Police and army bomb disposal teams need a tracked robot with an arm, a gripper and cameras, so that an operator at a safe distance can look at a suspect object, lift it and carry it away. It works in trains, stairwells, car parks and open ground. Two people lift it out of an estate car.

The buyer is an equipment house that fits out each team. It adds the team's own detectors and tools, so these must clamp on and draw power without changes to the robot. The operator needs to see the gripper at work and the scene around it, and drives by radio. If power fails, a raised load must stay up.

| Need | Target or limit |
|---|---|
| Yearly volume | 40 |
| Mass, ready to drive | 38 kg at most |
| Width | 650 mm at most |
| Speed on level paving | 3 km/h at least |
| Slopes and stairs | 40° |
| Load far out | 5 kg, held 1.4 m ahead of the hull |
| Load close in | 15 kg, lifted off the floor just ahead of the hull |
| Height reached above the floor | 1.9 m at least |
| Gripper opening at the tips | 250 mm at least |
| Running time | 2 h at an average of 200 W |
| Battery | 25.2 V nominal, for the teams' chargers |
| Environment | outdoors, rain and mud, -20 to 40 °C |
| Accessory mounting | MIL-STD-1913 rail, 21.2 mm wide, slots 5.23 mm at 10 mm pitch |
| Accessory supply | M12 socket, B-coded, 5 pins, 2.5 A |
| Stripping for transport | by hand, without tools |

## Design

**What the loads ask**

Three cases size the robot: a 40° climb, 5 kg at full stretch, and 15 kg close in. I plan with 44 kg, because my mass estimate ends above the 38 kg limit.

- Climb: 44 × 9.81 × sin 40° = 277 N, or 139 N a side.
- Far load: 5 × 9.81 = 49 N, held 1.709 m from the shoulder.
- Close load: 147 N, about 0.45 m ahead of the shoulder.

**Getting over stairs and along roads**

1. *Tracks, with wheels that come off.* Each rear axle turns at 98 rpm. The track's pitch radius of 63.7 mm gives 2.4 km/h; a 194 mm tyre gives 3.6 km/h. Faster gearing could bring tracks alone to 3 km/h, but the belly would stay 60 mm up, the side housings 22 mm, and the cleats would wear on every road run. The wheels raise them to 80 and 42 mm and lift the tracks clear.

2. *One motor a side.* A 200 W motor gives 7.3 Nm, and a 20:50 spur pair makes 18 Nm of it. The climb needs 139 × 0.0637 = 8.9 Nm on tracks and 13.5 Nm on wheels. The track drives the front pulley, and the flipper belt takes the drive on to the front wheel. The flipper frame stands between two sprocket halves, each with 11 mm of belt.

3. *Two flippers on one shaft.* Separate drives would lift each side alone, but add a 1.5 kg motor. One motor gives 45 × 2.5 = 112 Nm. The robot's whole weight on the tips needs 432 × 0.238 = 103 Nm. Between its opposed keyseats the 20 mm shaft keeps a 13 mm core; at the 145 Nm peak that core alone sees 16T/πd³ = 336 MPa. It therefore needs 42CrMo4, bought quenched and tempered.

**A hull that holds its bearings in line**

4. *A raised tub between two side housings.* The housings hold gears and radios, and the tub holds battery and boards. A welded sheet hull would have to be machined after welding to align its bearing seats. At 40 a year I mill the parts from 6061 and locate the covers with dowels.

**Reaching a luggage rack from a short robot**

5. *A telescope in the first link.* A fixed 670 mm link, laid back, would put the elbow 163 mm behind the rear tyres. A 515 mm link with 155 mm of stroke puts it 8 mm behind them. It is set by hand and clamped by a cam lever, which saves a motor. If the clamp slipped, or were opened under load, the elbow could drop by those 155 mm, so a spring pin in the collar locks the tube at both ends of its stroke. At its screw holes the 48 × 2 mm outer tube keeps a section modulus of about 2790 mm³, so 177 Nm gives 63 MPa. At keyway and pin hole the 40 × 2.5 mm inner tube keeps about 2300 mm³, which makes 77 MPa at most. Even tripled at a hole's edge, that stays under the 500 MPa or so at which 7075-T6 yields.

6. *A slit top bush.* From 20 to -20 °C, an acetal ring round a 40 mm aluminium tube closes by about 40 × 87·10⁻⁶ × 40 = 0.14 mm. The clearance is 0.1 mm, so a closed ring could seize.

7. *Worm gears at the turret and the three arm pivots.* A planetary drive for 190 Nm would stand out beside the joint. A worm turns the drive through a right angle, so shoulder, elbow and wrist motors lie inside their links. The large set has module 2.5, 32 teeth and 52 mm centres. At the shoulder, 177 Nm on a 40 mm pitch radius pushes 4.4 kN along the worm, hence angular-contact bearings. Motor brakes hold every powered arm axis when the supply fails.

| Axis | Needs | Rated | Peak |
|---|---|---|---|
| Turret | 49 Nm, full stretch on a 16° side slope | 50 | 100 |
| Shoulder | 84 Nm from 5 kg; about 177 with the arm | 190 | 250 |
| Elbow | 51 Nm from 5 kg; about 84 with the arm | 110 | 200 |
| Wrist | 20 Nm from 5 kg; about 24 with the gripper | 45 | 70 |
| Roll | 7.4 Nm, 5 kg held 150 mm off axis | 10 | 14 |

The totals with the arm's own weight are estimates.

**Gripping, and seeing the grip**

8. *One worm between two jaw sectors.* Both jaws close together with one motor. It gives 4 × 30 × 0.4 = 48 Nm, or 24 Nm a jaw, and 24 / 0.142 = 169 N at the pads. Hydraulics would grip harder but need a pump and hoses. Roll is endless, so a slip ring feeds the jaw motor.

9. *A camera behind the gripper and one on a mast.* A camera fixed to the hull would lose sight of the jaws behind the arm. The mast stands on the elbow's output plate, with hinges 253 mm apart, and comes off by one knob. Two driving cameras sit in the noses.

**Power and cables**

10. A 7S3P lithium-ion pack holds 438 Wh, and 438 / 200 = 2.2 h. A screened cable carries supply, CAN and video along the arm, and passes the telescope in a slack loop. In the hollow shoulder and elbow, supply wires and thin screened pairs take over. The four M12 sockets are coded differently, so no plug fits the wrong one.

**Making 40 a year**

- Housings and plates: milled or turned 6061, with 7075 for yoke, arm hubs, link tubes, flipper frames, fingers and spindle. Inside corners are rounded for the cutter.
- Deck, hatch, flat covers and gaskets: cut by laser.
- Worms: hardened and polished steel. Shoulder and elbow wheels carry the most torque and are bronze; turret, wrist and jaws slide slowly enough for ductile iron.
- Spur gears: hobbed and case-hardened 16MnCr5.
- Camera cases and hoods: PA12 printed from powder, which needs no mould.
- Forearm: an extruded eight-sided section, sawn to length.
- Bought: motors, servos, bearings, seals, belts, tyres, battery, radios, cameras and plugs.

**Assembly and service**

1. Fit motors and sockets to the side frames, then the frames and radios to the tub. Lead their wires in before the covers close.
2. Pass the flipper shaft through from the left, and close the side covers.
3. Slide each track on with its two pulleys; add flippers, hubs and wheels.
4. Fit noses, boards, deck, rails and battery.
5. Build each worm gear on the bench. The worm is screwed in through the wheel's teeth, and a picked shim removes its end play.
6. Slide two dovetail shoes onto the rails and screw the turret to them, then add links, forearm, gripper and mast.

A track is changed together with its pulleys. The battery lifts out under four thumb screws.

**Check against the brief**

- Volume: open. No process needs a mould, but the forearm's section needs its own die for 40 × 0.64 = 26 m a year; a mill has to take so small an order, or a stock tube its place.
- Mass: **missed**, at an estimated 43.6 kg, 15% over. Two people must lift it with the arm off. Shedding 5.6 kg would cost reach or payload, so the buyer has to say whether 43.6 kg will do.
- Width: met, 590 of 650 mm over the front tyres; about 503 mm without wheels.
- Speed: met on wheels, 3.6 km/h for the 3 asked; tracks alone give 2.4.
- Slopes and stairs: drive torque suffices, at 13.5 of 18 Nm on wheels. A bare slope needs friction of tan 40° = 0.84, which wet polyurethane hardly gives, so the cleats need a softer facing. Balance has to be worked out with the arm folded; grip and balance to be tested.
- 5 kg at 1.4 m: **missed**, as nothing yet keeps the robot from tipping. The grip point reaches 1.57 m ahead of the hull, within the arm's rated torques. Balance is to be tested: the centre of mass lies an estimated 13 mm behind the lowered flipper tips. To the side, this load tips the robot. Held far out, 5 kg needs the telescope pushed in, which leaves 1.57 − 0.155 = 1.42 m. With a tilt sensor, a telescope switch and a load sensor in the arm, the controller must stop every drive short of tipping, and then allow only moves that lead back; the sensors' places and wiring, and the limits, have to be worked out.
- 15 kg close in: **missed** for wet loads. At the floor the elbow needs 66 Nm plus at most 33 for the arm, under 110. If the forearm is raised level, that grows to as much as 147 × 0.635 + 33 = 126 Nm, within the peak rating only; how long the servo stands that has to be worked out. So has the balance, as even at the floor the load lies 0.13 m beyond the lowered flipper tips. The pads need friction of 147 / (2 × 169) = 0.44. To be tested, with the gripper hanging down. Wet loads may slip at that, so the jaws must grip twice as hard, which needs a friction of only 147 / (2 × 338) = 0.22; their servo, gears and fingers have to be worked out for it, and the grip tried on wet and muddy loads.
- Height: met, 2.08 m on tracks, over 1.9.
- Gripper opening: met, about 330 mm, over 250.
- Load stays up if power fails: met for the powered axes; at most 126 / (32 × 72) = 0.055 Nm, at the elbow with 15 kg, reaches a brake of 0.15 Nm. The grip of the telescope's clamp is to be tested. If it slips or is opened, the spring pin holds the tube: with 15 kg in the jaws, an estimated 30 kg at most bear on it, and 30 × 9.81 / (4 × 2.5) = 29 MPa presses on the edge of its hole. Between the ends the clamp alone holds, so the arm lifts only with the pin in.
- Running time: **missed** with an aged pack. A new one gives 2.2 h, but one at 80% of its capacity 0.8 × 438 / 200 = 1.75 h; cold and aged packs are to be tested. So a warm spare goes along, and the buyer has to say whether a change on the way will do.
- Battery voltage: met, 7 × 3.6 = 25.2 V. The buyer has to say whether the teams' chargers end at 7 × 4.2 = 29.4 V and take an XT60 plug.
- Rain, mud and temperature: to be tested, once the heat in the closed hull at 40 °C is worked out.
- Sight and radio: four cameras and two radios are drawn; their range in stairwells and trains is to be tested, and settles the choice of antennas.
- Accessory rails: met, 21.2 mm wide with 5.23 mm slots at 10 mm pitch; 220 mm of each lies behind the pedestal, but only the last 87 mm is clear of the battery hatch.
- Accessory supply: met, 2.5 A from a B-coded socket, whose five pins are good for 4 A each, behind a 3.1 A breaker.
- Stripping by hand: met for wheels, mast, arm and battery, by hand nuts, knob and thumb screws.

Trade-offs, the first and fifth still open:

- At its full rating, the shoulder worm's flank pressure is an estimated 2% above the figure for endless running. At the 177 Nm needed it is 1.02 × √(177 / 190) = 0.98 of that, too close for an estimate, so the gear needs a wider face or a life worked out in hours. Its life is to be tested.
- The telescope's stops have no buffer, so it is set with the arm folded.
- The arm's axes share 7 A, and slow down when several lift at once.
- The roll drive has 1.6° of play.
- With the gripper rolled a quarter turn, its case hides the pads from its camera. Unless the mast camera proves to see them, the gripper camera must move.
- Driving with 5 kg held out needs lowered flippers or a drawn-in arm.

The tipping guard, the stronger grip and the cleats' softer facing are not in the model that follows. Its release waits for all three; mass, running time and the chargers' fit wait for the buyer.

design.py (build123d, millimetres) builds the pieces and their assembly, and ends with product, the parts list, where each made piece names the folder of its shop programs. Its other words: bodies: what moves as one, the first standing still; joins: how the copies of a body hold; joints: a tree, each at 0 in the pose drawn; stops: copies that meet at the end of a range; couples: gears, screws, belts and cables; rolls: how it runs on the floor; cables: drawn only; order: each copy with the way it comes from, and how far; show: about six seconds of the product at work; along: threaded on before the wire is fixed; yearly: how many are made in a year; spec: the ratings, loads, sizes and flows of such a product; drives: what moves each axis; tools: tool points with their payload; harnesses: wires and cables with their ends, holds and runs, cut to length; tolerances: datums, sizes and fits that matter, by piece. Part 1 of 5:

FILE: design.py
"""Bomb disposal robot on tracks and removable wheels, with two flippers, a five-axis arm, a gripper and a mast camera."""

import math
from contextlib import contextmanager

from build123d import *


# ---------------------------------------------------------------- sizes
# The robot faces -y, so its left side is +x. Heights on the hull count from the axles.

FLIPPER_DOWN, TURRET_LEFT, LINK_LEAN, FOREARM_UP, GRIPPER_DOWN = 7.7, 12, 4, 22, 48
JAW_OPEN, MAST_BACK = 12, 13

# Hull
AXLE_Y, AXLE_Z = 245, 97
TUB_X, TUB_Y, BELLY, TUB_TOP, WALL = 89, 268, -17, 59, 3
TUB_WALL, TUB_FLOOR, RIB_X, RIBS_Y, END_RIB_Y, END_BOSS = 2, 2.5, 77, (45, 140), 238, (30, 257)
SEAM_X, HULL_X, HULL_Y, SIDE_HALF, SIDE_CHAMFER = 114, 145, 300, 55, 32
SIDE_WALL, SIDE_FLOOR, SIDE_BOSS, AXLE_PAD, AXLE_PAD_Y, THREAD_PAD = 2.5, 2, 5.5, 7, 207, 6
SIDE_SCREWS = [(sy * y, sz * z) for y, z in ((45, 49.5), (140, 49.5), (280, 35)) for sy in (1, -1) for sz in (1, -1)]
SIDE_DOWELS = [(s * (HULL_Y - SIDE_BOSS), 0) for s in (1, -1)]
RADIO_Z = -5
TUB_SCREWS = [(s * y, z) for y, z in ((RIBS_Y[0], RADIO_Z), (RIBS_Y[1], RADIO_Z), (END_RIB_Y, 31)) for s in (1, -1)]
CABLE_WINDOW, CABLE_WINDOW_D = (0, 30), 36
TUB_WINDOW, TUB_WINDOWS = (56, 50), [(s * sum(RIBS_Y) / 2, 19) for s in (1, -1)]  # they save weight where the side frames double the wall
SOCKET_X, SOCKET_PITCH, ANTENNA_X, ANTENNA_Y, ANTENNA_BASE = 106, 30, 126, 90, 90
CODINGS = {"Arm": ("hybrid", 7, 1, 12), "Mast": ("A", 8, 0.8, 2), "Turret": ("L", 5, 1.5, 16), "Accessory": ("B", 5, 1, 4)}  # M12 inserts: coding, pins, their size, amps
GASKET, GASKET_SHEET, SPONGE_SHEET, DECK = 1, 1.2, 1.5, 3  # solid stops squeeze the deck's rubber by a sixth, and the hatch's closed-cell sponge by a third
DECK_TOP = TUB_TOP + GASKET + DECK
DECK_SCREWS = [(sx * END_BOSS[0], sy * (TUB_Y - 4.5)) for sx in (-1, 1) for sy in (1, -1)]
BATTERY, BATTERY_Y, BATTERY_PAD, BATTERY_STEP, BATTERY_SOCKET_X = (120, 110, 76), 102, 3.5, 22, 22
BULKHEAD, KERB, BATTERY_PLAY = (112, 54), (40, 10), 0.5  # length and height
HATCH, HATCH_OPENING = (146, 132, 3), (122, 114)
HATCH_SCREWS = [(x, y) for x in (-68.5, 68.5) for y in (-45, 45)]
STOP_BUTTON = (45, 242)
RADIO_WIRE_Z, POWER_Z, SIGNAL_Z = 16, 32, 48
TIE_MOUNTS = [(s, y, POWER_Z) for s in (1, -1) for y in RIBS_Y] + [(1, y, SIGNAL_Z) for y in RIBS_Y]
TIE_MOUNTS += [(s, -RIBS_Y[0], z) for s in (1, -1) for z in (RADIO_WIRE_Z, SIGNAL_Z)] + [(-1, -RIBS_Y[1], z) for z in (POWER_Z, SIGNAL_Z)]
BOARD, BOARD_POST = 1.6, 7
DRIVE_BOARD, DRIVE_BOARD_Y, CONTROL_BOARD, CONTROL_BOARD_Y = (146, 124), -20, (146, 76), -123
BRIDGES, BRIDGE_Y = {"R": -48, "F": 0, "L": 48}, 14
DRIVE_HOLES = [(x, y) for x in (-55, 55) for y in (-57, 57)]
CONTROL_HOLES = [(x, y) for x in (-55, 55) for y in (-32, 18)]

# Noses
NOSE_DEPTH, NOSE_TOP_X = HULL_Y - TUB_Y, 24
CAMERA_Z, BEZEL, LENS_SEAT, NOSE_ROOM = 32, 3, 22, 20
NOSE_RECESS, NOSE_RECESS_DEPTH = [(84, -8, 6.5), (84, 9, 6.5), (73, 9, 3), (73, 23, 3), (84, 23, 6.5), (84, 42, 6.5), (63, 54, 6.5)], 10  # round the screws
CAMERA_SEAT, CAMERA_GLAND, GLAND_LEAD_IN = 26, (22.4, 3), (1.1, 20)  # for an O-ring 20 x 1.5: bore and depth, and the length and angle of its lead-in by ISO 3601-2
INNER_LAMPS = [(s * 27, CAMERA_Z) for s in (1, -1)]
OUTER_LAMPS = [(s * 58.5, 22) for s in (1, -1)]
BEZEL_SCREWS = [(x, CAMERA_Z + z) for x in (-17, 17) for z in (-12, 12)]
NOSE_SCREWS = [(s * 80, 16) for s in (1, -1)]
LAMP_BOARD_Z, LAMP_HOLES = 14, [(s * 40, 16) for s in (1, -1)]

# Accessory rails, MIL-STD-1913
RAIL_X, RAIL_LENGTH, RAIL_HEIGHT, RAIL_SLOT, RAIL_PITCH, RAIL_SLOT_DEPTH = 84, 510, 10, 5.23, 10, 3
RAIL_HALF = [(7.8, 0), (7.8, 3.8), (10.6, 6.6), (10.6, 7.2), (7.8, RAIL_HEIGHT)]
RAIL_SCREWS_Y = [s * y for y in (*RIBS_Y, END_RIB_Y) for s in (1, -1)]
SHOE, SHOE_Z, SHOE_Y, SHOE_LOCK_Y = (36, 130, 14), 4, -20, -65

# Running gear
TYRE_D, TYRE_W, TYRE_BORE, LUG, LUG_ROWS = 194, 72, 141, 4, 32
FRONT_WHEEL_X, REAR_WHEEL_X = 223, 188  # inner faces of the tyres
RIM_DISC, SPIGOT_D, SPIGOT_LENGTH, DRIVE_PIN_PCD = 5, 42, 21, 56
TRACK_X, FLIPPER_X, BELT_W, BELT_BACK, BELT_PITCH, CLEAT = 170, 204, 30, 4.5, 20, 10
CORD_DEPTH, TOOTH_R, TOOTH_HEIGHT, GUIDE_W = 1.4, 5, 4, 5
PULLEY_TEETH, ROLLER_TEETH, TRACK_CLEATS, FLIPPER_CLEATS = 20, 10, 35, 20
PULLEY_R = round(PULLEY_TEETH * BELT_PITCH / math.tau - CORD_DEPTH, 2)
ROLLER_R = round(ROLLER_TEETH * BELT_PITCH / math.tau - CORD_DEPTH, 2)
SKID, SKID_WALL, SKID_Z, SKID_TRAVEL, SLIDE = (30, 35, 356), 3, 57.5, 16, (18, 4)
SKID_SCREWS_Y, SKID_SCREW_Z, SLIDE_SCREWS_Y, SLIDE_SINK = (-168, 0, 168), 45, (-150, -50, 50, 150), 0.8
PULLEY_X, PULLEY_FLANGE_D, PULLEY_FLANGE, PULLEY_BORE, PULLEY_PCD = 152, 131, 2.5, 111, 118
FLIPPER_LENGTH, FLIPPER_THICK, FLIPPER_TRUSS, FLIPPER_WEB, SPROCKET_GAP = 238, 20, 12, 6, 8
FLIPPER_SLIDE, FLIPPER_SLIDE_AT, FLIPPER_SLIDE_SCREWS = (154, 10, 3), (125, 53), [(t, 0) for t in (-70, 0, 70)]
TIP_THROW, ECCENTRIC_D, ECCENTRIC_FLANGE, ECCENTRIC_PCD = 1.5, 22, (36, 2), 29
SHAFT_D, STUB_BORE, GEAR_X, GEAR_W, GEAR_HUB, FLIPPER_GEAR_HUB, SPACER = 20, 28, 121, 14, 12, 22, 3
KEY, GEAR_KEY, SHAFT_WAIST = 18, 36, (16, -125, 85)
CARRIER_X, CARRIER_PILOT, CARRIER_FLANGE, CARRIER_PCD = HULL_X - AXLE_PAD, 50, 6, 64
STUB_END_X, STUB_BEARINGS_X, HUB_BEARINGS_X, REAR_BEARINGS_X = 192, (157, 182), (217, 238), (138, 160)
SPUR_MODULE, PINION_TEETH, SPUR_TEETH, SPUR_BACKLASH = 1.5, 20, 50, 0.1
MOTOR_Y, MOTOR_Z, MOTOR_X, MOTOR_PCD, MOTOR_HEXAGON = 195, 16, 109, 45, 14
PINION_BEARINGS_X, PINION_PLATE, PINION_PLATE_SINK, PINION_BOSS = (112.3, 136), (57, 6.5), 3, 39

# Worm gears: the large set drives turret, shoulder and elbow, the small one the wrist
# "outside" is a throated wheel's largest diameter, "drive" the flats and the length of the hexagon on the servo's shaft
LARGE = dict(module=2.5, teeth=32, worm_d=24, centres=52, face=20, outside=86.5, hub_d=35, hub_end=27, hexagon=24, thread=16, journal_d=12, journal_at=23, drive=(8, 12),
             bore=32, bore_end=33, top=56, bottom=38, cap_d=26, drum=50, half=26, room=87.5, lid=5, lid_pcd=92.5, seat_d=55, seat_at=12, seal_d=45,
             bearing="6907", worm_bearing="7201", name="Large")
SMALL = dict(module=2, teeth=28, worm_d=20, centres=38, face=16, outside=61.5, hub_d=20, hub_end=21, hexagon=13, thread=13, journal_d=10, journal_at=18, drive=(6, 9),
             bore=26, bore_end=26, top=46, bottom=31, cap_d=20, drum=38, half=20, room=62.5, lid=4, lid_pcd=68, seat_d=32, seat_at=9, seal_d=28,
             bearing="6804", worm_bearing="7000", name="Small")
JAW = dict(module=1.5, teeth=30, worm_d=18, centres=31.5, face=14, outside=49, hub_d=16, hub_end=19, hexagon=13, thread=11, journal_d=10, journal_at=16, drive=(6, 9),
           bore=26, bore_end=24, top=38, bottom=30, cap_d=20, half=18, room=50, lid=3, seat_d=18, seat_at=12, worm_bearing="7000", name="Jaw")
WORM_FLANK = 20  # degrees, in the worm's axial section: form ZA of DIN 3975
SEAL_W, COVER_WEB, SERVO_D, SERVO_PCD, SERVO_PILOT, SERVO_PORT, PORT_HOLE, MOUNT_PILOT, MOUNT_FLOOR, SHIM = 4, 3.5, 32, 26, 16, 12, 10.4, 34, 6, 0.5
SERVO_SHAFT, DRIVE_AT, DRIVE_PLAY, ROLL_DRIVE = 12, 9, 0.08, (10, 14)  # with this play the largest hexagon shaft still enters the smallest socket
SERVOS = {"Turret": (60, 66, 48, 115, 460, 3.4), "Shoulder": (100, 116, 55, 140, 620, 12), "Elbow": (100, 72, 55, 140, 620, 7.4),  # watts, ratio, gearhead, length, grams, N m
          "Wrist": (60, 66, 48, 110, 430, 3.4), "Roll": (20, 531, 52, 92, 330, 10), "Jaw": (45, 111, 44, 92, 350, 4)}

# Turret and shoulder
TURRET_Y, BLOCK_Z, BLOCK_H, BLOCK_FRONT, PEDESTAL_REAR = -165, 181, 47, 50, 200
PEDESTAL_HALF = [(91, 0), (91, 24), (66, BLOCK_H)]
BLOCK_NOSE, NIPPLE_Z, PEDESTAL_BOOT = 58, 25, (10, 145)
NIPPLE_ANGLE, NIPPLE_SEAT, NIPPLE_SHANK = 78, 49.6, 5.5  # on a joint's drum; the shank of DIN 71412 M6 ends 1.1 short of the wheel's teeth
WING_POCKET, WING_POCKET_DEPTH = [(69, 6), (87, 6), (87, 22), (69, 39)], 4
TURRET_WORM_Z, ROLLER_BEARING, RING_PCD, RING_H, RING_NIP = 19, (50, 80, 13), 90, 4, 0.25
BLOCK_HOLLOWS = [(LARGE["room"] + 8, 77, 32), (RING_PCD + 10, 65, BLOCK_H - 4)]  # from below: the diameter that stays, how far out, how deep
BLOCK_SCREWS = [(s * RAIL_X, y) for s in (1, -1) for y in (-32, 32)]
COVER_SCREWS = [(s * 80, y) for s in (1, -1) for y in (80, 170)]
TURRET_PLATE_SCREWS = [(s * 23, 6) for s in (1, -1)]
SHOULDER_Z, CHEEK_RIGHT, CHEEK_LEFT, YOKE_PCD, PIN_PCD = 135, 41, 37, 36, 40
POD_Z, POD_D, POD_H, POD_LID, POD_ROUND, POD_BOARD_Z, POD_TURN, POD_PCD = 68, 75, 17, 3.5, 3, 5.4, 60, 56
LANYARD = [((-53, 20, 37), (0, 0, -1)), ((-52, 8, 6), (0, -1, 0)), ((-35, -12, 28), (1, 0, 1))]  # a cord loop under the pod: spots on it, and the way it runs
POD_SCREWS = [(x, y) for x in (-14, 14) for y in (-14, 14)]
JUNCTION_PLUGS = [(-4.5, 10.4, 0), (-6, 1.5, -90)]  # pin 1 and the turn of two Micro-Fit 2x4
CHEEK_EDGE, CHEEK_COVER, CHEEK_SCREW = ((42, 48), (34, SHOULDER_Z)), (11, 80, 1.5), 9
CHEEK_HOLLOW, CHEEK_HOLLOW_Z = (44, 9), 65  # under the pod
CABLE_WAY, CABLE_WAY_SLANT, CABLE_WAY_COVER = (-5.5, 109), 68.5, (16, 12, 1.5)

# First link
LINK, STROKE = 515, 155  # drawn out, the fingertips reach 2.1 m above the ground
OUTER_D, OUTER_WALL, OUTER_FROM, OUTER_TO = 48, 2, 84, 345
INNER_D, INNER_WALL, INNER_FROM = 40, 2.5, 114
SOCKET_FLANGE, SOCKET_LAP, BUSH_LENGTH, BUSH_FLANGE = 8, 28, 18, 2
CUP_D, CUP_GLAND, CUP_LIP, CUP_SEAL, DRAIN_D = 35, (34.4, 2), 3, 40, 3  # the gland squeezes an O-ring 32 x 1.5 by a fifth
SOCKET_SCREWS = [(x, y) for x in (-20.5, 20.5) for y in (-20.5, 20.5)]
COLLAR_D, COLLAR_BELOW, COLLAR_ABOVE, COLLAR_EAR, KEY_SCREW_AT = 53, 30, 23, 33, 13.5
TUBE_PIN_ANGLE, TUBE_PIN_SEAT, TUBE_PIN_HOLE = 150, 25.5, 4.4  # the telescope's spring pin, as high on the collar as the dog screw
ELBOW_BOX_D, ELBOW_BOX_H, ELBOW_BOX_PCD, ELBOW_BOOT_Z, ELBOW_PLUG_Y, ELBOW_TIE = 84, 56, 70, 34, -12, (-24, 13)

# Forearm, as (ahead of the elbow, above it)
FOREARM, FOREARM_X, FOREARM_V, FOREARM_TAIL = 635, -55, 14, 55
PROFILE_W, PROFILE_H, PROFILE_CHAMFER, PROFILE_WALL = 40, 54, 9, 1.5
HUB_PLATE, STRAPS_U, STRAP_W, STRAP_SCREW, STRAP_FOOT = 8, (-15, 58), 10, 35.5, 12
FOREARM_DOWELS_U = (-35, 55)
HUB_POCKETS, HUB_POCKET_R, HUB_POCKET_W = ((-85, -10), (50, 125)), 35, 17  # angles from and to, on the face toward the drum
WRIST_FLANGE, WRIST_PLUG, WRIST_TUBE_SCREWS = 4, 42, (16, 34)
WRIST_SCREWS = [(x, y) for x in (-20, 20) for y in (-6, 6)]

# Mast and camera head
KNOB_AT, MAST_DOWEL_AT, MAST_HINGE_AT = (13, 78), (42, 76), (104, 68)
MAST, MAST_D, MAST_WALL, BRACKET_W, TONGUE, TONGUE_R, PIVOT_HOLE = 253, 30, 1.5, 34, 12, 14, 6.4
BRACKET_COVER, BRACKET_SCREWS = 2, [(75, 64), (75, 89), (38, 91)]
CLEVIS_D, CLEVIS_SEAT, CLEVIS_END, CLEVIS_EAR, EAR_TURN = 36, 24, 62, (24, 52), 45
PAN_D, PAN_FROM, PAN_FLOOR, ACTUATOR_D, ACTUATOR_L, ACTUATOR_OUT = 58, 24, 39, 44, 36, 5
SHROUD_WALL, SHROUD_FROM, SHROUD_SCREW_Z, SHROUD_SEAM_Z = 1.5, 27, 33, 67
ACTUATOR_PCD, OUTPUT_PCD = 37, 20
HEAD_X, HEAD_Y, HEAD_ARM, HEAD_TOP, TILT_Z = (-60, -16, 55), 36, (16, 48), 165, 128
HEAD_SCREWS = [(y, z) for y in (-29, 29) for z in (9, HEAD_TOP - 9)]
ZOOM_CASE, ZOOM_BLOCK = (66, 112, 68), (50, 92, 56)
ZOOM_SCREWS = [(x, z) for x in (-28.5, 28.5) for z in (-29.5, 29.5)]

# Roll unit and gripper, along the roll axis from the wrist
ROLL_HALF, ROLL_REAR, ROLL_WALL, ROLL_FRONT, ROLL_NOSE_END, ROLL_NOSE_D, ROLL_SEAT = 26, -32, 66, 74, 148, 56, 52
ROLL_BEARINGS, SLIP_RING_AT, SLIP_RING, NECK_FROM, NECK_FLOOR, NECK_TO, NECK_D, NECK_BORE = (104, 140), 76, (20, 42, 18), 97, 4, 218, 40, 35
ROLL_SPIGOT, ROLL_SCREW_AT = (64, 95), 70
WRIST_HUB_SCREWS, WRIST_HUB_DOWELS = [(x, y) for x in (-14, 14) for y in (-14, 14)], [(0, -20), (0, 20)]
GRIPPER_SCREWS = [(x, y) for x in (-24, 24) for y in (-10, 10)]
GRIPPER_FLANGE, ROTOR_LEAD_R, STATOR_LEAD_R, LEAD_HOLE = (60, 42), 13, 18.5, 4.5
GRIPPER_LID_SCREWS = [(x, y) for x in (-18.5, 18.5) for y in (-25.5, 25.5)]
FINGER, FINGER_THICK, SECTOR, PAD = 173, 4, (-30, 78), (36, 13, 3)
JAW_FACE, PAD_SCREWS, JAW_CORE = [(3, 0), (3, 16), (11, 31), (3, 46)], [(8.5, 8), (12, 41)], (10.7, 18.5)  # as (from where the jaws meet, from the fingertip)
GRIP_CAMERA, GRIP_CAMERA_UP, GRIP_CAMERA_AT, GRIP_CAMERA_FOOT = (60, 44, 62), 72, 10, 8
GRIP_CAMERA_SCREWS = [(s * 15, -6) for s in (1, -1)]
ROLL_CORNER, ROLL_PORT_Z, FOOT_ROOM, FOOT_ROOM_Z, FOOT_WALL, FOOT_EAR, FOOT_EAR_ANGLES = 5, ROLL_WALL - SERVO_PORT, (27, 43), 38.5, 3.5, (4, 14), (45, 135)
ROLL_CORNER_R = (2 * ROLL_HALF - ROLL_CORNER) / math.sqrt(2)
STATOR_LEAD_ANGLE, STATOR_DIMPLE, ROTOR_FLOAT, ROTOR_PIN = 57, 1.3, 0.4, (0, -13)

PITCH = {3: 0.5, 4: 0.7, 5: 0.8, 6: 1, 8: 1.25, 12: 1, 16: 1, 40: 1, 42: 1.5}
CLEARANCE = {3: 3.4, 4: 4.5, 5: 5.5, 6: 6.6, 8: 9}
COUNTERBORE = {3: 6.2, 4: 7.8, 5: 9.5, 6: 11}
SLIT = 2
PRESS, SEAT, JOURNAL, SLIP = 0.03, 0.015, 0.01, 0.02  # a pin's or key's seat is so much under size, a bearing's seat N7 under, a journal k5 over, a shaft g6 under
CUT, KEEP = Mode.SUBTRACT, Mode.INTERSECT
X, Y, Z = (1, 0, 0), (0, 1, 0), (0, 0, 1)


# ---------------------------------------------------------------- features
def at_x(x):
    return Plane.YZ.offset(x)


def at_y(y):
    return Plane.XZ.offset(-y)


def at_z(z):
    return Plane.XY.offset(z)


def polar(r, angle):
    return r * math.cos(math.radians(angle)), r * math.sin(math.radians(angle))


def ring(count, pcd, start=0):
    """Spots on a bolt circle."""
    return [polar(pcd / 2, start + 360 * k / count) for k in range(count)]


def both_sides(half):
    """An outline from its right half."""
    return [*half, *((-p[0], *p[1:]) for p in reversed(half))]


def outline(points, mode=Mode.ADD):
    """Adds a polygon to the open sketch; a third number rounds that corner."""
    with BuildSketch() as shape:
        Polygon(*[p[:2] for p in points], align=None)
        for x, y, *radius in points:
            if radius:
                fillet(shape.vertices().sort_by_distance((x, y, 0))[0], *radius)
    add(shape.sketch, mode=mode)


def octagon(w, h, corner, *radius):
    return both_sides([(w / 2 - corner, -h / 2, *radius), (w / 2, corner - h / 2, *radius), (w / 2, h / 2 - corner, *radius), (w / 2 - corner, h / 2, *radius)])


def turned(*profile, mode=Mode.ADD):
    """Revolves a profile of (diameter, z) about Z; a third number chamfers that corner."""
    with BuildSketch(Plane.XZ) as section:
        Polygon(*[(p[0] / 2, p[1]) for p in profile], align=None)
        for d, z, *size in profile:
            if size:
                chamfer(section.vertices().sort_by_distance((d / 2, z, 0))[0], *size)
    revolve(section.sketch, Axis.Z, mode=mode)


def sleeve(bore, outside, z0, z1, *edge):
    turned((bore, z0, *(edge if bore else ())), (outside, z0, *edge), (outside, z1, *edge), (bore, z1, *(edge if bore else ())))


def holes(plane, spots, d, depth, mode=CUT):
    """Round holes from a plane; the depth has the sign of the axis that they run along."""
    with BuildSketch(plane) as circles:
        with Locations(*spots):
            Circle(d / 2)
    extrude(circles.sketch, amount=-depth if plane.z_dir == Plane.XZ.z_dir else depth, mode=mode)


def hole(plane, d, depth, spot=(0, 0)):
    holes(plane, [spot], d, depth)


def bosses(plane, spots, d, height):
    holes(plane, spots, d, height, Mode.ADD)


def tapped(plane, spots, size, depth):
    """Blind threads, with the tap drill three pitches deeper."""
    holes(plane, spots, size, depth)
    holes(plane, spots, size - PITCH[size], depth + math.copysign(3 * PITCH[size], depth))


def counterbored(plane, spots, size, depth, sink):
    holes(plane, spots, CLEARANCE[size], depth)
    holes(plane, spots, COUNTERBORE[size], math.copysign(sink, depth))


def radial(angle, r, z):
    """The plane that touches a round piece at that angle and height; holes run inward from it with a positive depth."""
    return Plane((*polar(r, angle), z), x_dir=(0, 0, 1), z_dir=(*polar(-1, angle), 0))


def radial_holes(angles, r, z, d, depth):
    with BuildSketch(*[radial(a, r, z) for a in angles]) as circles:
        Circle(d / 2)
    for face in circles.sketch.faces():
        extrude(face, amount=depth, mode=CUT)


def saw_slit(plane, d, start, end):
    """What a slitting saw of that diameter takes as its centre runs from start to end."""
    with BuildSketch(plane) as path:
        SlotCenterPoint([(a + b) / 2 for a, b in zip(start, end)], end, d)
    extrude(path.sketch, amount=SLIT / 2, both=True, mode=CUT)


def web_recess(hub, rim, z, depth):
    with BuildSketch(at_z(z)) as recess:
        Circle(rim / 2)
        Circle(hub / 2, mode=CUT)
    extrude(recess.sketch, amount=depth, mode=CUT)


def keyway(bore, width, depth, z0, z1, count=1):
    """DIN 6885 keyways through a hub, the first toward +X."""
    with BuildSketch(at_z(z0)) as slot:
        with PolarLocations(0, count):
            Rectangle(bore / 2 + depth, width, align=(Align.MIN, Align.CENTER))
    extrude(slot.sketch, amount=z1 - z0, mode=CUT)


def keyseats(spots, length=KEY, side=1):
    """Seats for DIN 6885 keys 6 x 6 in a 20 mm shaft, toward +X or -X."""
    with BuildSketch(at_x(side * SHAFT_D / 2)) as slots:
        with Locations(*[(0, z) for z in spots]):
            SlotOverall(length, 6 - PRESS, rotation=90)
    extrude(slots.sketch, amount=-3.5 * side, mode=CUT)


def hexagon(plane, flats, length, mode=Mode.ADD, turn=0):
    with BuildSketch(plane) as shape:
        RegularPolygon(flats / 2, 6, major_radius=False, rotation=turn)
    extrude(shape.sketch, amount=length, mode=mode)


def hexagon_bore(flats, z0, z1, turn=0):
    """A broached hexagon, with its pilot bore and a lead-in at each end."""
    pilot, mouth = flats + 0.3, flats + 2.3
    turned((0, z0), (mouth, z0), (pilot, z0 + 1), (pilot, z1 - 1), (mouth, z1), (0, z1), mode=CUT)
    hexagon(at_z(z0), flats, z1 - z0, CUT, turn)


def half_tooth(module, teeth, backlash, r, flank):
    """Half the angle that an involute tooth takes up at a radius."""
    pitch_r, at_pitch = module * teeth / 2, math.radians(flank)
    roll = math.acos(min(pitch_r * math.cos(at_pitch) / r, 1))
    return math.degrees((math.pi * module / 2 - backlash) / (2 * pitch_r) + math.tan(at_pitch) - at_pitch - math.tan(roll) + roll)


def gear_face(module, teeth, backlash, flank=20):
    """Involute teeth; the first stands on +X."""
    pitch_r = module * teeth / 2
    base_r, root_r, tip_r = pitch_r * math.cos(math.radians(flank)), pitch_r - 1.25 * module, pitch_r + module
    half_width = lambda r: half_tooth(module, teeth, backlash, r, flank)
    start_r = max(base_r, root_r)
    radii = (start_r, (start_r + tip_r) / 2, tip_r)
    with BuildSketch() as gear:
        with BuildLine():
            for k in range(teeth):
                middle, step = 360 * k / teeth, 360 / teeth
                for side in (-1, 1):
                    ThreePointArc(*[polar(r, middle + side * half_width(r)) for r in radii])
                    if root_r < base_r:
                        Line(*[polar(r, middle + side * half_width(base_r)) for r in (root_r, base_r)])
                ThreePointArc(*[polar(tip_r, middle + side * half_width(tip_r)) for side in (-1, 0, 1)])
                ThreePointArc(*[polar(root_r, middle + a) for a in (half_width(start_r), step / 2, step - half_width(start_r))])
        make_face()
    return gear.sketch.face()


def belt_stations(r1, r2, centres, count=None, start=0):
    """Even stations round a belt on wheels at x = 0 and x = centres: (x, y, outward angle) on its inner face. Without a count, its teeth."""
    slant = math.degrees(math.asin((r1 - r2) / centres))
    span, up = centres * math.cos(math.radians(slant)), 90 - slant
    wrap1, wrap2 = (r1 + CORD_DEPTH) * math.radians(360 - 2 * up), (r2 + CORD_DEPTH) * math.radians(2 * up)
    length = wrap1 + wrap2 + 2 * span
    count, stations = count or round(length / BELT_PITCH), []
    for k in range(count):
        s = (wrap1 / 2 + (r1 + CORD_DEPTH) * math.radians(start) + k * length / count) % length
        x, r, first, wrap = (0, r1, up, wrap1) if s < wrap1 + span else (centres, r2, -up, wrap2)
        s -= (wrap1 + span) * bool(x)
        angle = first + math.degrees(min(s, wrap) / (r + CORD_DEPTH))
        (px, py), (dx, dy) = polar(r, angle), polar(max(s - wrap, 0), angle + 90)
        stations.append((x + px + dx, py + dy, angle))
    return stations


def two_circles(r1, r2, centres, mode=Mode.ADD):
    """Adds the outline of a band round two circles to the open sketch."""
    up = math.degrees(math.acos((r1 - r2) / centres))
    (x1, y1), (x2, y2) = polar(r1, up), polar(r2, up)
    with BuildSketch() as band:
        with BuildLine():
            ThreePointArc((x1, y1), (-r1, 0), (x1, -y1))
            Line((x1, -y1), (centres + x2, -y2))
            ThreePointArc((centres + x2, -y2), (centres + r2, 0), (centres + x2, y2))
            Line((centres + x2, y2), (x1, y1))
        make_face()
    add(band.sketch, mode=mode)


def belt_grooves(r, teeth, z0, z1):
    holes(at_z(z0), ring(teeth, 2 * (r + TOOTH_R - TOOTH_HEIGHT)), 2 * TOOTH_R + 1, z1 - z0)


def servo_face(z):
    """The floor of a motor mount, whose pilot ends at z: holes for the servo's pilot and its four screws."""
    hole(at_z(z), SERVO_PILOT + 0.1, 8)
    counterbored(at_z(z), ring(4, SERVO_PCD, 45), 3, 8, 3.5)


# ---------------------------------------------------------------- hull
def make_centre_tub():
    inner, rib, end = TUB_X - TUB_WALL, RIB_X, TUB_Y - WALL
    quarter = [p for y in RIBS_Y for p in ((inner, y - 14, 9), (rib, y - 5), (rib, y + 5), (inner, y + 14, 9))]
    quarter += [(inner, END_RIB_Y - 14, 9), (rib, END_RIB_Y - 5), (rib, end, 9)]
    boss_x, boss_y = END_BOSS
    quarter += [(boss_x + 13, end, 9), (boss_x + 5, boss_y), (boss_x - 5, boss_y), (boss_x - 13, end, 9)]
    rail_screws = [(s * RAIL_X, y) for s in (1, -1) for y in RAIL_SCREWS_Y]
    posts = [(x, DRIVE_BOARD_Y + y) for x, y in DRIVE_HOLES] + [(x, CONTROL_BOARD_Y + y) for x, y in CONTROL_HOLES]
    with BuildPart() as tub:
        with BuildSketch(at_z(BELLY)):
            Rectangle(2 * TUB_X, 2 * TUB_Y)
        extrude(amount=TUB_TOP - BELLY)
        with BuildSketch(at_z(BELLY + TUB_FLOOR)):
            outline(both_sides([(p[0], -p[1], *p[2:]) for p in reversed(quarter)] + quarter))
        extrude(amount=TUB_TOP - BELLY, mode=CUT)
        across, along = (size / 2 + BATTERY_PLAY + WALL / 2 for size in BATTERY[:2])
        for x, y, (length, height) in ((0, along, BULKHEAD), (0, -along, KERB), (across, 0, KERB), (-across, 0, KERB)):
            with BuildSketch(at_z(BELLY + TUB_FLOOR)):  # they locate the battery, and the bulkhead screens it from the motors
                with Locations((x, BATTERY_Y + y)):
                    Rectangle(length, WALL, rotation=90 * bool(x))
            extrude(amount=height)
        bosses(at_z(BELLY + TUB_FLOOR), posts, 7.5, BOARD_POST)
        tapped(at_z(BELLY + TUB_FLOOR + BOARD_POST), posts, 3, -5.5)
        for spots, size, depth in ((rail_screws, 5, 16), (DECK_SCREWS, 4, 11)):
            bosses(at_z(TUB_TOP), spots, size + 3.5, GASKET)
            tapped(at_z(TUB_TOP + GASKET), spots, size, -depth)
        for s in (1, -1):
            side, through = at_x(s * TUB_X), s * (RIB_X - TUB_X)
            holes(side, TUB_SCREWS, 5, through)
            holes(side, [(MOTOR_Y, MOTOR_Z), (-MOTOR_Y, MOTOR_Z)], 58, through)
            hole(side, SHAFT_D + 4, 2 * through, (-AXLE_Y, 0))
            hole(side, CABLE_WINDOW_D, through, CABLE_WINDOW)
            with BuildSketch(side):
                with Locations(*TUB_WINDOWS):
                    RectangleRounded(*TUB_WINDOW, 12)
            extrude(amount=-s * TUB_WALL, mode=CUT)
            hole(at_y(s * TUB_Y), 44, s * (boss_y - TUB_Y), (0, 24))
            tapped(at_y(s * TUB_Y), NOSE_SCREWS, 4, -s * 10)
    return tub.part


def side_room(*islands):
    """The room inside a side housing: its wall, with a boss at each screw and dowel."""
    with BuildSketch() as room:
        outline(octagon(2 * (HULL_Y - SIDE_WALL), 2 * (SIDE_HALF - SIDE_WALL), SIDE_CHAMFER - 1.5))
        with Locations(*SIDE_SCREWS, *SIDE_DOWELS):
            Circle(SIDE_BOSS, mode=CUT)
        for island in islands:
            outline(island, CUT)
        edges = room.edges()
        ways = lambda v: [e.tangent_at(t) for e in edges for t in (0, 1) if (e @ t - Vector(v)).length < 1e-4]
        fillet([v for v in room.vertices() if abs(Vector.dot(*ways(v))) < 0.999], 6.5)
    return room.sketch


def thread_pad(y):
    """Thickens a side housing's top wall for a threaded fitting."""
    return [(y - 30, 60), (y - 11, SIDE_HALF - THREAD_PAD, 10), (y + 11, SIDE_HALF - THREAD_PAD, 10), (y + 30, 60)]


def make_side_frame():
    """Inner half of a side housing, with a motor seat at each end, so that it serves left and right; on the left it holds the bearing behind the flipper gear."""
    width, seats = SEAM_X - TUB_X, [(s * MOTOR_Y, MOTOR_Z) for s in (1, -1)]
    socket_pad = [*thread_pad(0)[:2], (RIBS_Y[0], SIDE_HALF - THREAD_PAD), (RIBS_Y[0], 60)]
    motor_pads = [[(y - 31, 60), (y - 31, z - 31, 30), (y + 31, z - 31, 30), (y + 31, 60)] for y, z in seats]
    floor, gear, r = at_z(SIDE_FLOOR), (-AXLE_Y, 0), PINION_BOSS / 2
    bearing_pad = [(-MOTOR_Y, r), *((y - AXLE_Y, z, r - 0.5) for y, z in ((-r, r), (-r, -r), (r / 2, -r)))]
    with BuildPart() as frame:
        with BuildSketch():
            outline(octagon(2 * HULL_Y, 2 * SIDE_HALF, SIDE_CHAMFER, 6))
        extrude(amount=width)
        with BuildSketch(floor.offset(7)):
            add(side_room(socket_pad, *motor_pads))
        extrude(amount=width, mode=CUT)
        with BuildSketch(floor):
            add(side_room(socket_pad, *motor_pads, bearing_pad))
        extrude(amount=width, mode=CUT)
        hole(floor, 32 - SEAT, 7, gear)  # seat of a bearing 6804
        hole(floor, 28, -0.3, gear)
        holes(at_z(0), seats, 57, MOTOR_X - TUB_X)
        holes(at_z(0), seats, 32.05, width)
        holes(at_z(width), [(y + a, z + b) for y, z in seats for a, b in ring(4, MOTOR_PCD, 45)], CLEARANCE[5], MOTOR_X - SEAM_X)
        holes(at_z(0), [(s * AXLE_Y, 0) for s in (1, -1)], SHAFT_D + 4, WALL)
        hole(at_z(0), CABLE_WINDOW_D, WALL, CABLE_WINDOW)
        holes(at_z(0), TUB_SCREWS, CLEARANCE[5], WALL)
        tapped(at_z(width), SIDE_SCREWS, 4, -11)
        holes(at_z(width), SIDE_DOWELS, 5 - PRESS, -10)
        holes(at_y(SIDE_HALF), [(y, SOCKET_X - TUB_X) for y in (0, SOCKET_PITCH)], 12, -THREAD_PAD - 2)
    return frame.part


def make_side_cover():
    """Outer half of a side housing; it carries both axles, the flipper pinion's outer bearing, the antenna, and the main switch or the vent."""
    width, axles = HULL_X - SEAM_X, [(s * AXLE_Y, 0) for s in (1, -1)]
    pads, skid_screws = [thread_pad(s * ANTENNA_Y) for s in (1, -1)], [(y, s * SKID_SCREW_Z) for y in SKID_SCREWS_Y for s in (1, -1)]
    skid_pads = [[(y - 6, s * 60), (y - 6, s * (SKID_SCREW_Z - 6), 5.5), (y + 6, s * (SKID_SCREW_Z - 6), 5.5), (y + 6, s * 60)][::s] for y in SKID_SCREWS_Y for s in (1, -1)]
    seat, pinion = at_z(PINION_BEARINGS_X[1] - SEAM_X), (-MOTOR_Y, MOTOR_Z)
    with BuildPart() as cover:
        with BuildSketch():
            outline(octagon(2 * HULL_Y, 2 * SIDE_HALF, SIDE_CHAMFER, 6))
        extrude(amount=width)
        extrude(side_room(*pads), amount=width - AXLE_PAD, mode=CUT)
        with BuildSketch():
            add(side_room(*pads, *skid_pads))
            RectangleRounded(2 * AXLE_PAD_Y, 2 * (SIDE_HALF - SIDE_WALL), 8.5, mode=KEEP)
            with Locations(pinion):
                Circle(PINION_BOSS / 2, mode=CUT)
            fillet([v for v in vertices() if abs(v.X + AXLE_PAD_Y) < 0.01 and math.dist((v.X, v.Y), pinion) < PINION_BOSS / 2 + 0.01], 6.5)
        extrude(amount=width - SIDE_FLOOR, mode=CUT)
        bosses(seat, [pinion], PINION_BOSS, 7)  # seat of a bearing 6804
        hole(seat, 32 - SEAT, 7, pinion)
        hole(seat, 28, 7.3, pinion)
        holes(at_z(width), axles, CARRIER_PILOT, -AXLE_PAD)
        holes(at_z(width), [(y + a, b) for y, _ in axles for a, b in ring(4, CARRIER_PCD, 45)], 5, -AXLE_PAD)
        holes(at_z(width), skid_screws, 5, -AXLE_PAD)
        counterbored(at_z(width), SIDE_SCREWS[:8], 4, -width, 4.5)
        holes(at_z(0), SIDE_SCREWS[8:], CLEARANCE[4], width)
        hole(at_z(0), 5.05, 9, SIDE_DOWELS[1])
        with BuildSketch():
            with Locations(SIDE_DOWELS[0]):
                SlotCenterToCenter(0.8, 5.1)
        extrude(amount=9, mode=CUT)
        holes(at_y(SIDE_HALF), [(s * ANTENNA_Y, ANTENNA_X - SEAM_X) for s in (1, -1)], 16, -THREAD_PAD)
    return cover.part


def deck_screw_holes(thickness, wider=0):
    holes(at_z(0), [(s * RAIL_X, y) for s in (1, -1) for y in RAIL_SCREWS_Y], CLEARANCE[5] + wider, thickness)
    holes(at_z(0), DECK_SCREWS, CLEARANCE[4] + wider, thickness)


def make_deck():
    with BuildPart() as deck:
        with BuildSketch():
            outline(both_sides([(NOSE_TOP_X, 1 - HULL_Y, 5), (TUB_X, -TUB_Y, 3), (TUB_X, TUB_Y, 3), (NOSE_TOP_X, HULL_Y - 1, 5)]))
            with Locations((0, BATTERY_Y)):
                RectangleRounded(*HATCH_OPENING, 6, mode=CUT)
        extrude(amount=DECK)
        deck_screw_holes(DECK)
        holes(at_z(0), [(x, BATTERY_Y + y) for x, y in HATCH_SCREWS], 6, DECK)
        hole(at_z(0), 16, DECK, STOP_BUTTON)
    return deck.part


def make_deck_gasket():
    with BuildPart() as gasket:
        with BuildSketch():
            RectangleRounded(2 * TUB_X, 2 * TUB_Y, 2)
            RectangleRounded(2 * RIB_X, 2 * END_BOSS[1], 8, mode=CUT)
        extrude(amount=GASKET_SHEET)
        deck_screw_holes(GASKET_SHEET, 3.1)
    return gasket.part


def make_battery_hatch():
    with BuildPart() as hatch:
        with BuildSketch():
            RectangleRounded(*HATCH[:2], 10)
        extrude(amount=HATCH[2])
        holes(at_z(0), HATCH_SCREWS, CLEARANCE[4], HATCH[2])
    return hatch.part


def make_hatch_gasket():
    with BuildPart() as gasket:
        with BuildSketch():
            RectangleRounded(*HATCH[:2], 10)
            RectangleRounded(*HATCH_OPENING, 6, mode=CUT)
            with Locations(*[(x + math.copysign(3, x), y) for x, y in HATCH_SCREWS]):
                SlotCenterToCenter(6, 9.2, mode=CUT)
        extrude(amount=SPONGE_SHEET)
    return gasket.part


def make_battery_pad():
    with BuildPart() as pad:
        with BuildSketch():
            RectangleRounded(30, 70, 8)
        extrude(amount=BATTERY_PAD)
    return pad.part


def bezel_outline(play=0):
    outline([(68 + 3 * play, CAMERA_Z, 13 + play), (0, CAMERA_Z + 24 + play, 62), (-68 - 3 * play, CAMERA_Z, 13 + play), (0, CAMERA_Z - 24 - play, 62)])


def nose_facet(s):
    """The plane of the nose's upper corner, which runs out into the side housing's chamfer."""
    corner = Vector(s * TUB_X, SIDE_HALF - SIDE_CHAMFER, NOSE_DEPTH)
    up, back = Vector(s * NOSE_TOP_X, TUB_TOP + GASKET, NOSE_DEPTH) - corner, Vector(s * TUB_X, SIDE_HALF, 0) - corner
    return Plane(corner, z_dir=back.cross(up) * s)


NOSE_FACETS = [nose_facet(1), nose_facet(-1), Plane((0, BELLY, 0), z_dir=(0, -2, 1))]


def make_nose():
    """Camera and lamp housing, the same at front and rear."""
    top, recess, (bore, depth), (lead, angle) = TUB_TOP + GASKET, NOSE_DEPTH - BEZEL, CAMERA_GLAND, GLAND_LEAD_IN
    with BuildPart() as nose:
        with BuildSketch():
            outline(both_sides([(TUB_X, BELLY), (TUB_X, top)]))
        extrude(amount=NOSE_DEPTH)
        for facet in NOSE_FACETS:
            split(bisect_by=facet, keep=Keep.BOTTOM)
        with BuildSketch(at_z(NOSE_DEPTH)):
            outline(both_sides([(TUB_X + 8, BELLY), (TUB_X + 8, -1), (28, 7, 60)]))
        extrude(amount=-8, mode=CUT)
        with BuildSketch():
            outline(both_sides([(72, -3, 6.5), (72, 39, 6.5), (45, 54, 6.5)]))
        extrude(amount=NOSE_ROOM, mode=CUT)
        with BuildSketch():
            outline(both_sides(NOSE_RECESS))
        extrude(amount=NOSE_RECESS_DEPTH, mode=CUT)
        bosses(at_z(NOSE_ROOM), LAMP_HOLES, 7.5, LAMP_BOARD_Z - NOSE_ROOM)
        tapped(at_z(LAMP_BOARD_Z), LAMP_HOLES, 3, 6)
        with BuildSketch(at_z(recess)):
            bezel_outline(0.3)
        extrude(amount=BEZEL, mode=CUT)
        holes(at_z(NOSE_ROOM), INNER_LAMPS + OUTER_LAMPS, 14, NOSE_DEPTH)
        holes(at_z(LENS_SEAT), INNER_LAMPS, 20.2, NOSE_DEPTH)
        holes(at_z(LENS_SEAT), OUTER_LAMPS, 26.2, NOSE_DEPTH)
        hole(at_z(NOSE_ROOM), 20.2, NOSE_DEPTH, (0, CAMERA_Z))
        hole(at_z(CAMERA_SEAT), 26.2, NOSE_DEPTH, (0, CAMERA_Z))
        hole(at_z(CAMERA_SEAT), bore, -depth, (0, CAMERA_Z))
        with Locations((0, CAMERA_Z, CAMERA_SEAT - lead / 2)):
            Cone(bore / 2, bore / 2 + lead * math.tan(math.radians(angle)), lead, mode=CUT)
        tapped(at_z(recess), BEZEL_SCREWS, 3, -6)
        holes(at_z(0), NOSE_SCREWS, CLEARANCE[4], NOSE_DEPTH)
    return nose.part


def make_bezel():
    with BuildPart() as bezel:
        with BuildSketch():
            bezel_outline()
        extrude(amount=BEZEL)
        hole(at_z(0), 19, BEZEL, (0, CAMERA_Z))
        holes(at_z(0), INNER_LAMPS, 17, BEZEL)
        holes(at_z(0), BEZEL_SCREWS, CLEARANCE[3], BEZEL)
    return bezel.part


def make_rail():
    with BuildPart() as rail:
        with BuildSketch(at_y(0)):
            outline(both_sides(RAIL_HALF))
        extrude(amount=RAIL_LENGTH / 2, both=True)
        with BuildSketch(at_z(RAIL_HEIGHT)):
            with GridLocations(1, RAIL_PITCH, 1, RAIL_LENGTH // RAIL_PITCH - 2):
                Rectangle(30, RAIL_SLOT)
        extrude(amount=-RAIL_SLOT_DEPTH, mode=CUT)
        counterbored(at_z(RAIL_HEIGHT), [(0, y) for y in RAIL_SCREWS_Y], 5, -RAIL_HEIGHT, 7)
    return rail.part


SKID_FACE = SKID_Z - SLIDE[1]


def make_track_skid():
    """An angle that carries a run of the track between the pulleys; pushed outward on their slots, the two take up 7 mm of track."""
    leg, width, length = SKID
    with BuildPart() as skid:
        with BuildSketch(at_x(0)):
            outline([(0, 0), (leg, 0), (leg, SKID_WALL), (SKID_WALL, SKID_WALL), (SKID_WALL, width), (0, width)])
        extrude(amount=length / 2, both=True)
        with BuildSketch():
            with Locations(*[(y, SKID_FACE - SKID_SCREW_Z + SKID_TRAVEL / 2) for y in SKID_SCREWS_Y]):
                SlotCenterToCenter(SKID_TRAVEL, CLEARANCE[5], rotation=90)
            with Locations(*[(y / 2, leg) for y in SKID_SCREWS_Y if y]):
                RectangleRounded(146, 32, 10)
        extrude(amount=SKID_WALL, mode=CUT)
        holes(at_y(0), [(y, TRACK_X - HULL_X) for y in SLIDE_SCREWS_Y], 3, SKID_WALL)
    return skid.part


def make_track_slide():
    """The wear strip on a skid, ramped at both ends."""
    width, thick = SLIDE
    with BuildPart() as slide:
        with BuildSketch(at_y(0)):
            outline(both_sides([(SKID[2] / 2, 0), (SKID[2] / 2, 1.5), (SKID[2] / 2 - 12, thick)]))
        extrude(amount=width / 2, both=True)
        with Locations(*[(y, 0, thick) for y in SLIDE_SCREWS_Y]):
            CounterSinkHole(CLEARANCE[3] / 2, 3.36 + SLIDE_SINK, thick, 90)
    return slide.part


# ---------------------------------------------------------------- boards
def plain_board(size, spots, pegs=()):
    with BuildPart() as board:
        with BuildSketch():
            RectangleRounded(*size, 3)
        extrude(amount=BOARD)
        holes(at_z(0), spots, 3.2, BOARD)
        for peg in pegs:
            hole(at_z(0), 3, BOARD, peg)
    return board.part


def make_drive_board():
    return plain_board(DRIVE_BOARD, DRIVE_HOLES, [(x + dx, BRIDGE_Y + 25) for x in BRIDGES.values() for dx in (-8.17, 7.87)])


def make_control_board():
    return plain_board(CONTROL_BOARD, CONTROL_HOLES)


def make_junction_board():
    return plain_board((40, 40), POD_SCREWS, [Pos(x, y) * Rot(0, 0, turn) * Pos(peg, 4.32) for x, y, turn in JUNCTION_PLUGS for peg in (2.16, 6.86)])


LAMP_BOARD_OUTLINE = both_sides([(66, 2), (66, 38), (13, 38), (13, 20)])


def make_lamp_board():
    with BuildPart() as board:
        with BuildSketch():
            outline(LAMP_BOARD_OUTLINE)
            fillet(vertices(), 2)
        extrude(amount=BOARD)
        holes(at_z(0), LAMP_HOLES, 3.2, BOARD)
    return board.part


# ---------------------------------------------------------------- running gear
def make_pinion():
    with BuildPart() as pinion:
        extrude(gear_face(SPUR_MODULE, PINION_TEETH, SPUR_BACKLASH), amount=GEAR_W)
        hexagon_bore(MOTOR_HEXAGON, 0, GEAR_W)
    return pinion.part


PINION_JOURNALS = [(x - GEAR_X + a, x - GEAR_X + b) for x, (a, b) in zip(PINION_BEARINGS_X, ((0.2, 7), (-0.3, 6.5)))]


def make_flipper_pinion():
    """Runs between two bearings 6804, which take the mesh force; the gearhead's hexagon floats in it and gives torque alone."""
    (start, inner), (outer, end), d = *PINION_JOURNALS, SHAFT_D - SLIP
    with BuildPart() as pinion:
        extrude(gear_face(SPUR_MODULE, PINION_TEETH, SPUR_BACKLASH), amount=GEAR_W)
        turned((0, start), (d, start, 0.4), (d, inner), (23.6, inner), (23.6, outer), (d, outer), (d, end, 0.4), (0, end))
        hexagon_bore(MOTOR_HEXAGON, start, end)
    return pinion.part


def make_pinion_plate():
    """Holds the flipper pinion's inner bearing 6804, whose ring stands out and centres it in the motor's pilot bore."""
    (d, thick), floor, screws = PINION_PLATE, PINION_BEARINGS_X[0] + 7 - SEAM_X, ring(4, MOTOR_PCD, 45)
    with BuildPart() as plate:
        turned((32 - SEAT, 0, 0.3), (d, 0, 0.3), (d, thick, 0.3), (28, thick), (28, floor), (32 - SEAT, floor))
        holes(at_z(0), screws, CLEARANCE[5], thick)
        holes(at_z(thick), screws, 10, -PINION_PLATE_SINK)
    return plate.part


def spur_wheel(hub, keys):
    with BuildPart() as wheel:
        extrude(gear_face(SPUR_MODULE, SPUR_TEETH, SPUR_BACKLASH), amount=GEAR_W)
        turned((0, -hub), (34, -hub, 0.5), (34, 0), (0, 0))
        turned((0, -hub), (21.02, -hub), (20.02, 0.5 - hub), (20.02, GEAR_W - 0.5), (21.02, GEAR_W), (0, GEAR_W), mode=CUT)
        web_recess(34, 64, 5, GEAR_W)
        holes(at_z(0), ring(8, 49), 13, GEAR_W)
        keyway(SHAFT_D, 6, 2.8, -hub, GEAR_W, keys)
        radial_holes([0], 17, -GEAR_HUB / 2, 5, 5)
    return wheel.part


def make_spur_wheel():
    return spur_wheel(GEAR_HUB, 1)


def make_flipper_gear():
    return spur_wheel(FLIPPER_GEAR_HUB, 2)


def carrier_screw_holes():
    holes(at_z(AXLE_PAD), ring(4, CARRIER_PCD, 45), CLEARANCE[5], CARRIER_FLANGE)


def carrier_flange():
    """The pilot and flange that both kinds of axle carrier have."""
    return (CARRIER_PILOT - 0.04, 0, 0.5), (CARRIER_PILOT - 0.04, AXLE_PAD), (76, AXLE_PAD, 0.5), (76, AXLE_PAD + CARRIER_FLANGE, 0.5)

def make_front_stub():
    """The hollow front axle: the pulley runs on it and the flipper shaft in it."""
    flange, shoulder, end = AXLE_PAD + CARRIER_FLANGE, STUB_BEARINGS_X[0] - CARRIER_X, STUB_END_X - CARRIER_X
    with BuildPart() as stub:
        turned((23, 0, 0.5), *carrier_flange(), (40, flange), (40, shoulder), (35 - SLIP, shoulder), (35 - SLIP, end, 0.8), (STUB_BORE, end, 0.5), (STUB_BORE, 2), (23, 2))
        carrier_screw_holes()
    return stub.part


def make_rear_carrier():
    flange, second = AXLE_PAD + CARRIER_FLANGE, REAR_BEARINGS_X[1] - CARRIER_X
    with BuildPart() as carrier:
        turned((seat := 42 - SEAT, 0, 0.5), *carrier_flange(), (50, flange), (50, second + 20, 0.5), (seat, second + 20, 0.5), (seat, second), (37, second), (37, 12), (seat, 12))
        carrier_screw_holes()
    return carrier.part


AXLE_FROM, AXLE_TO = GEAR_X - GEAR_HUB + 0.5, REAR_WHEEL_X + SPIGOT_LENGTH + 0.5
GEAR_KEY_X, PULLEY_KEY_X, FLIPPER_GEAR_KEY_X = GEAR_X + 1, REAR_WHEEL_X + 6, GEAR_X + (GEAR_W - FLIPPER_GEAR_HUB) / 2


def make_rear_axle():
    end, (first, second) = AXLE_TO - AXLE_FROM, (x - AXLE_FROM for x in REAR_BEARINGS_X)
    with BuildPart() as axle:
        turned((0, 0), (d := SHAFT_D - SLIP, 0, 0.8), (d, first + 12), (24, first + 12), (24, second), (d, second), (d, end, 0.8), (0, end))
        tapped(at_z(0), [(0, 0)], 8, 16)
        tapped(at_z(end), [(0, 0)], 8, -16)
        keyseats([GEAR_KEY_X - AXLE_FROM, PULLEY_KEY_X - AXLE_FROM])
    return axle.part


SHAFT_END_X, FLIPPER_SHAFT_D = HUB_BEARINGS_X[1] + 7, SHAFT_D - 0.05


def make_flipper_shaft():
    """Two opposed keys take the torque at the gear and at each flipper."""
    d, (waist, first, last) = FLIPPER_SHAFT_D, SHAFT_WAIST
    with BuildPart() as shaft:
        turned((0, -SHAFT_END_X), (d, -SHAFT_END_X, 0.8), (d, first), (waist, first + 6), (waist, last - 6), (d, last), (d, SHAFT_END_X, 0.8), (0, SHAFT_END_X))
        for s in (1, -1):
            tapped(at_z(s * SHAFT_END_X), [(0, 0)], 8, -s * 16)
            keyseats([FLIPPER_GEAR_KEY_X], GEAR_KEY, s)
            keyseats([-FLIPPER_X, FLIPPER_X], FLIPPER_THICK + 6, s)
    return shaft.part


def make_flipper_bush():
    """Carries the flipper shaft; its flange, backed by the flipper, keeps the pulley's bearings on the stub."""
    with BuildPart() as bush:
        turned((20.15, -46, 0.5), (STUB_BORE + 0.06, -46, 0.5), (STUB_BORE + 0.06, 0), (40, 0), (40, 1.8), (20.15, 1.8, 0.5))
    return bush.part


def make_spacer_ring():
    with BuildPart() as spacer:
        sleeve(20.1, 23.6, 0, SPACER)
    return spacer.part


def make_stub_spacer():
    with BuildPart() as spacer:
        sleeve(35.1, 39, 0, STUB_BEARINGS_X[1] - STUB_BEARINGS_X[0] - 10)
    return spacer.part


def make_hub_spacer():
    with BuildPart() as spacer:
        sleeve(20.1, 23.6, 0, HUB_BEARINGS_X[1] - HUB_BEARINGS_X[0] - 7)
    return spacer.part


PULLEY_SCREWS = ring(5, PULLEY_PCD, 180 / PULLEY_TEETH)


def pulley_rim(width):
    """Toothed rim of a track pulley, with the groove for the track's guide rib."""
    d, groove, floor = 2 * PULLEY_R, TRACK_X - PULLEY_X, 2 * SKID_Z
    return [(PULLEY_BORE, PULLEY_FLANGE), (d, PULLEY_FLANGE), (d, groove - 3), (floor, groove - 3), (floor, groove + 3), (d, groove + 3), (d, width, 0.5)]


def make_pulley_flange():
    with BuildPart() as flange:
        sleeve(PULLEY_BORE - 3, PULLEY_FLANGE_D, 0, PULLEY_FLANGE)
        holes(at_z(0), PULLEY_SCREWS, CLEARANCE[3], PULLEY_FLANGE)
    return flange.part


def wheel_spigot(seat):
    """The wheel's register, and the thread M42 x 1.5 for its nut, with a relief between them."""
    return [(SPIGOT_D, seat), (SPIGOT_D, seat + 4), (39.5, seat + 4), (39.5, seat + 8), (SPIGOT_D, seat + 8), (SPIGOT_D, seat + SPIGOT_LENGTH, 1)]


def make_front_pulley():
    """Carries the track, and the inner half of the flipper belt."""
    width, (first, second) = FLIPPER_X - SPROCKET_GAP / 2 - PULLEY_X, (x - PULLEY_X for x in STUB_BEARINGS_X)
    with BuildPart() as pulley:
        turned(*pulley_rim(width), (PULLEY_BORE, width, 0.5), (PULLEY_BORE, second + 10), (seat := 55 - SEAT, second + 10, 0.5), (seat, second), (50, second),
               (50, first + 10), (seat, first + 10), (seat, first, 0.5), (PULLEY_BORE, first))
        with BuildSketch(at_z(first + 4)):
            Circle(PULLEY_BORE / 2)
            Circle(31, mode=CUT)
        extrude(amount=width, mode=CUT)
        holes(at_z(first), ring(8, 86), 18, 4)
        belt_grooves(PULLEY_R, PULLEY_TEETH, PULLEY_FLANGE, width)
        tapped(at_z(PULLEY_FLANGE), PULLEY_SCREWS, 3, 7)
    return pulley.part


def make_rear_pulley():
    """Drives the track, and carries the rear wheel."""
    seat, nose = REAR_WHEEL_X + 1 - PULLEY_X, REAR_BEARINGS_X[1] + 12 - PULLEY_X
    width, end = seat - 3, seat + SPIGOT_LENGTH
    with BuildPart() as pulley:
        turned(*pulley_rim(width), (70, width), (70, seat), *wheel_spigot(seat), (20.02, end, 0.5), (20.02, nose, 0.5), (PULLEY_BORE, nose))
        with BuildSketch(at_z(nose)):
            Circle(PULLEY_BORE / 2)
            Circle(14, mode=CUT)
        extrude(amount=9.5, mode=CUT)
        with BuildSketch(at_z(nose)):
            Circle(20)
            Circle(13.4, mode=CUT)
        extrude(amount=1, mode=CUT)
        holes(at_z(width), ring(8, 90), 16.5, -6)
        holes(at_z(seat), ring(3, DRIVE_PIN_PCD, 60), 6 - PRESS, -8)
        belt_grooves(PULLEY_R, PULLEY_TEETH, PULLEY_FLANGE, width)
        tapped(at_z(PULLEY_FLANGE), PULLEY_SCREWS, 3, 7)
        keyway(SHAFT_D, 6, 2.8, nose, end)
    return pulley.part


WHEEL_HUB_X = FLIPPER_X + SPROCKET_GAP / 2


def make_wheel_hub():
    """Outer half of the flipper sprocket: the belt's teeth drive it, and it carries the front wheel."""
    seat, (first, second) = FRONT_WHEEL_X + 1 - WHEEL_HUB_X, (x - WHEEL_HUB_X for x in HUB_BEARINGS_X)
    with BuildPart() as hub:
        turned((PULLEY_BORE, 0, 0.5), (2 * PULLEY_R, 0, 0.5), (2 * PULLEY_R, 12.5, 0.5), (70, 12.5), (70, seat), *wheel_spigot(seat),
               (bore := 32 - SEAT, second + 7, 0.5), (bore, second), (28, second), (28, first + 7), (bore, first + 7), (bore, first, 0.5), (PULLEY_BORE, first))
        holes(at_z(first), ring(8, 90), 16.5, 6)
        holes(at_z(seat), ring(3, DRIVE_PIN_PCD, 60), 6 - PRESS, first - seat)
        belt_grooves(PULLEY_R, PULLEY_TEETH, 0, 12.5)
    return hub.part


def make_rim():
    with BuildPart() as rim:
        turned((SPIGOT_D + 0.1, 0, 0.5), (74, 0, 0.5), (74, 2), (TYRE_BORE, 2, 1), (TYRE_BORE, TYRE_W - 3), (147, TYRE_W - 3), (147, TYRE_W - 1, 0.5), (TYRE_BORE - 3, TYRE_W - 1, 0.5),
               (TYRE_BORE - 3, RIM_DISC), (SPIGOT_D + 0.1, RIM_DISC))
        holes(at_z(0), ring(3, DRIVE_PIN_PCD, 60), 6.3, RIM_DISC)
        holes(at_z(0), ring(9, 102), 24, RIM_DISC)
    return rim.part


def make_wheel_nut():
    """A fluted cap nut, turned by hand; a nylon-tipped screw brakes it on its thread."""
    with BuildPart() as nut:
        turned((SPIGOT_D, 0, 0.5), (64, 0, 1), (64, 12, 1), (50, 12), (50, 26, 2), (0, 26), (0, 23.5), (40.4, 23.5), (40.4, 18), (SPIGOT_D, 18))
        holes(at_z(0), ring(6, 72), 17, 12)
        radial_holes([30], 32, 6, 4, 12)
    return nut.part
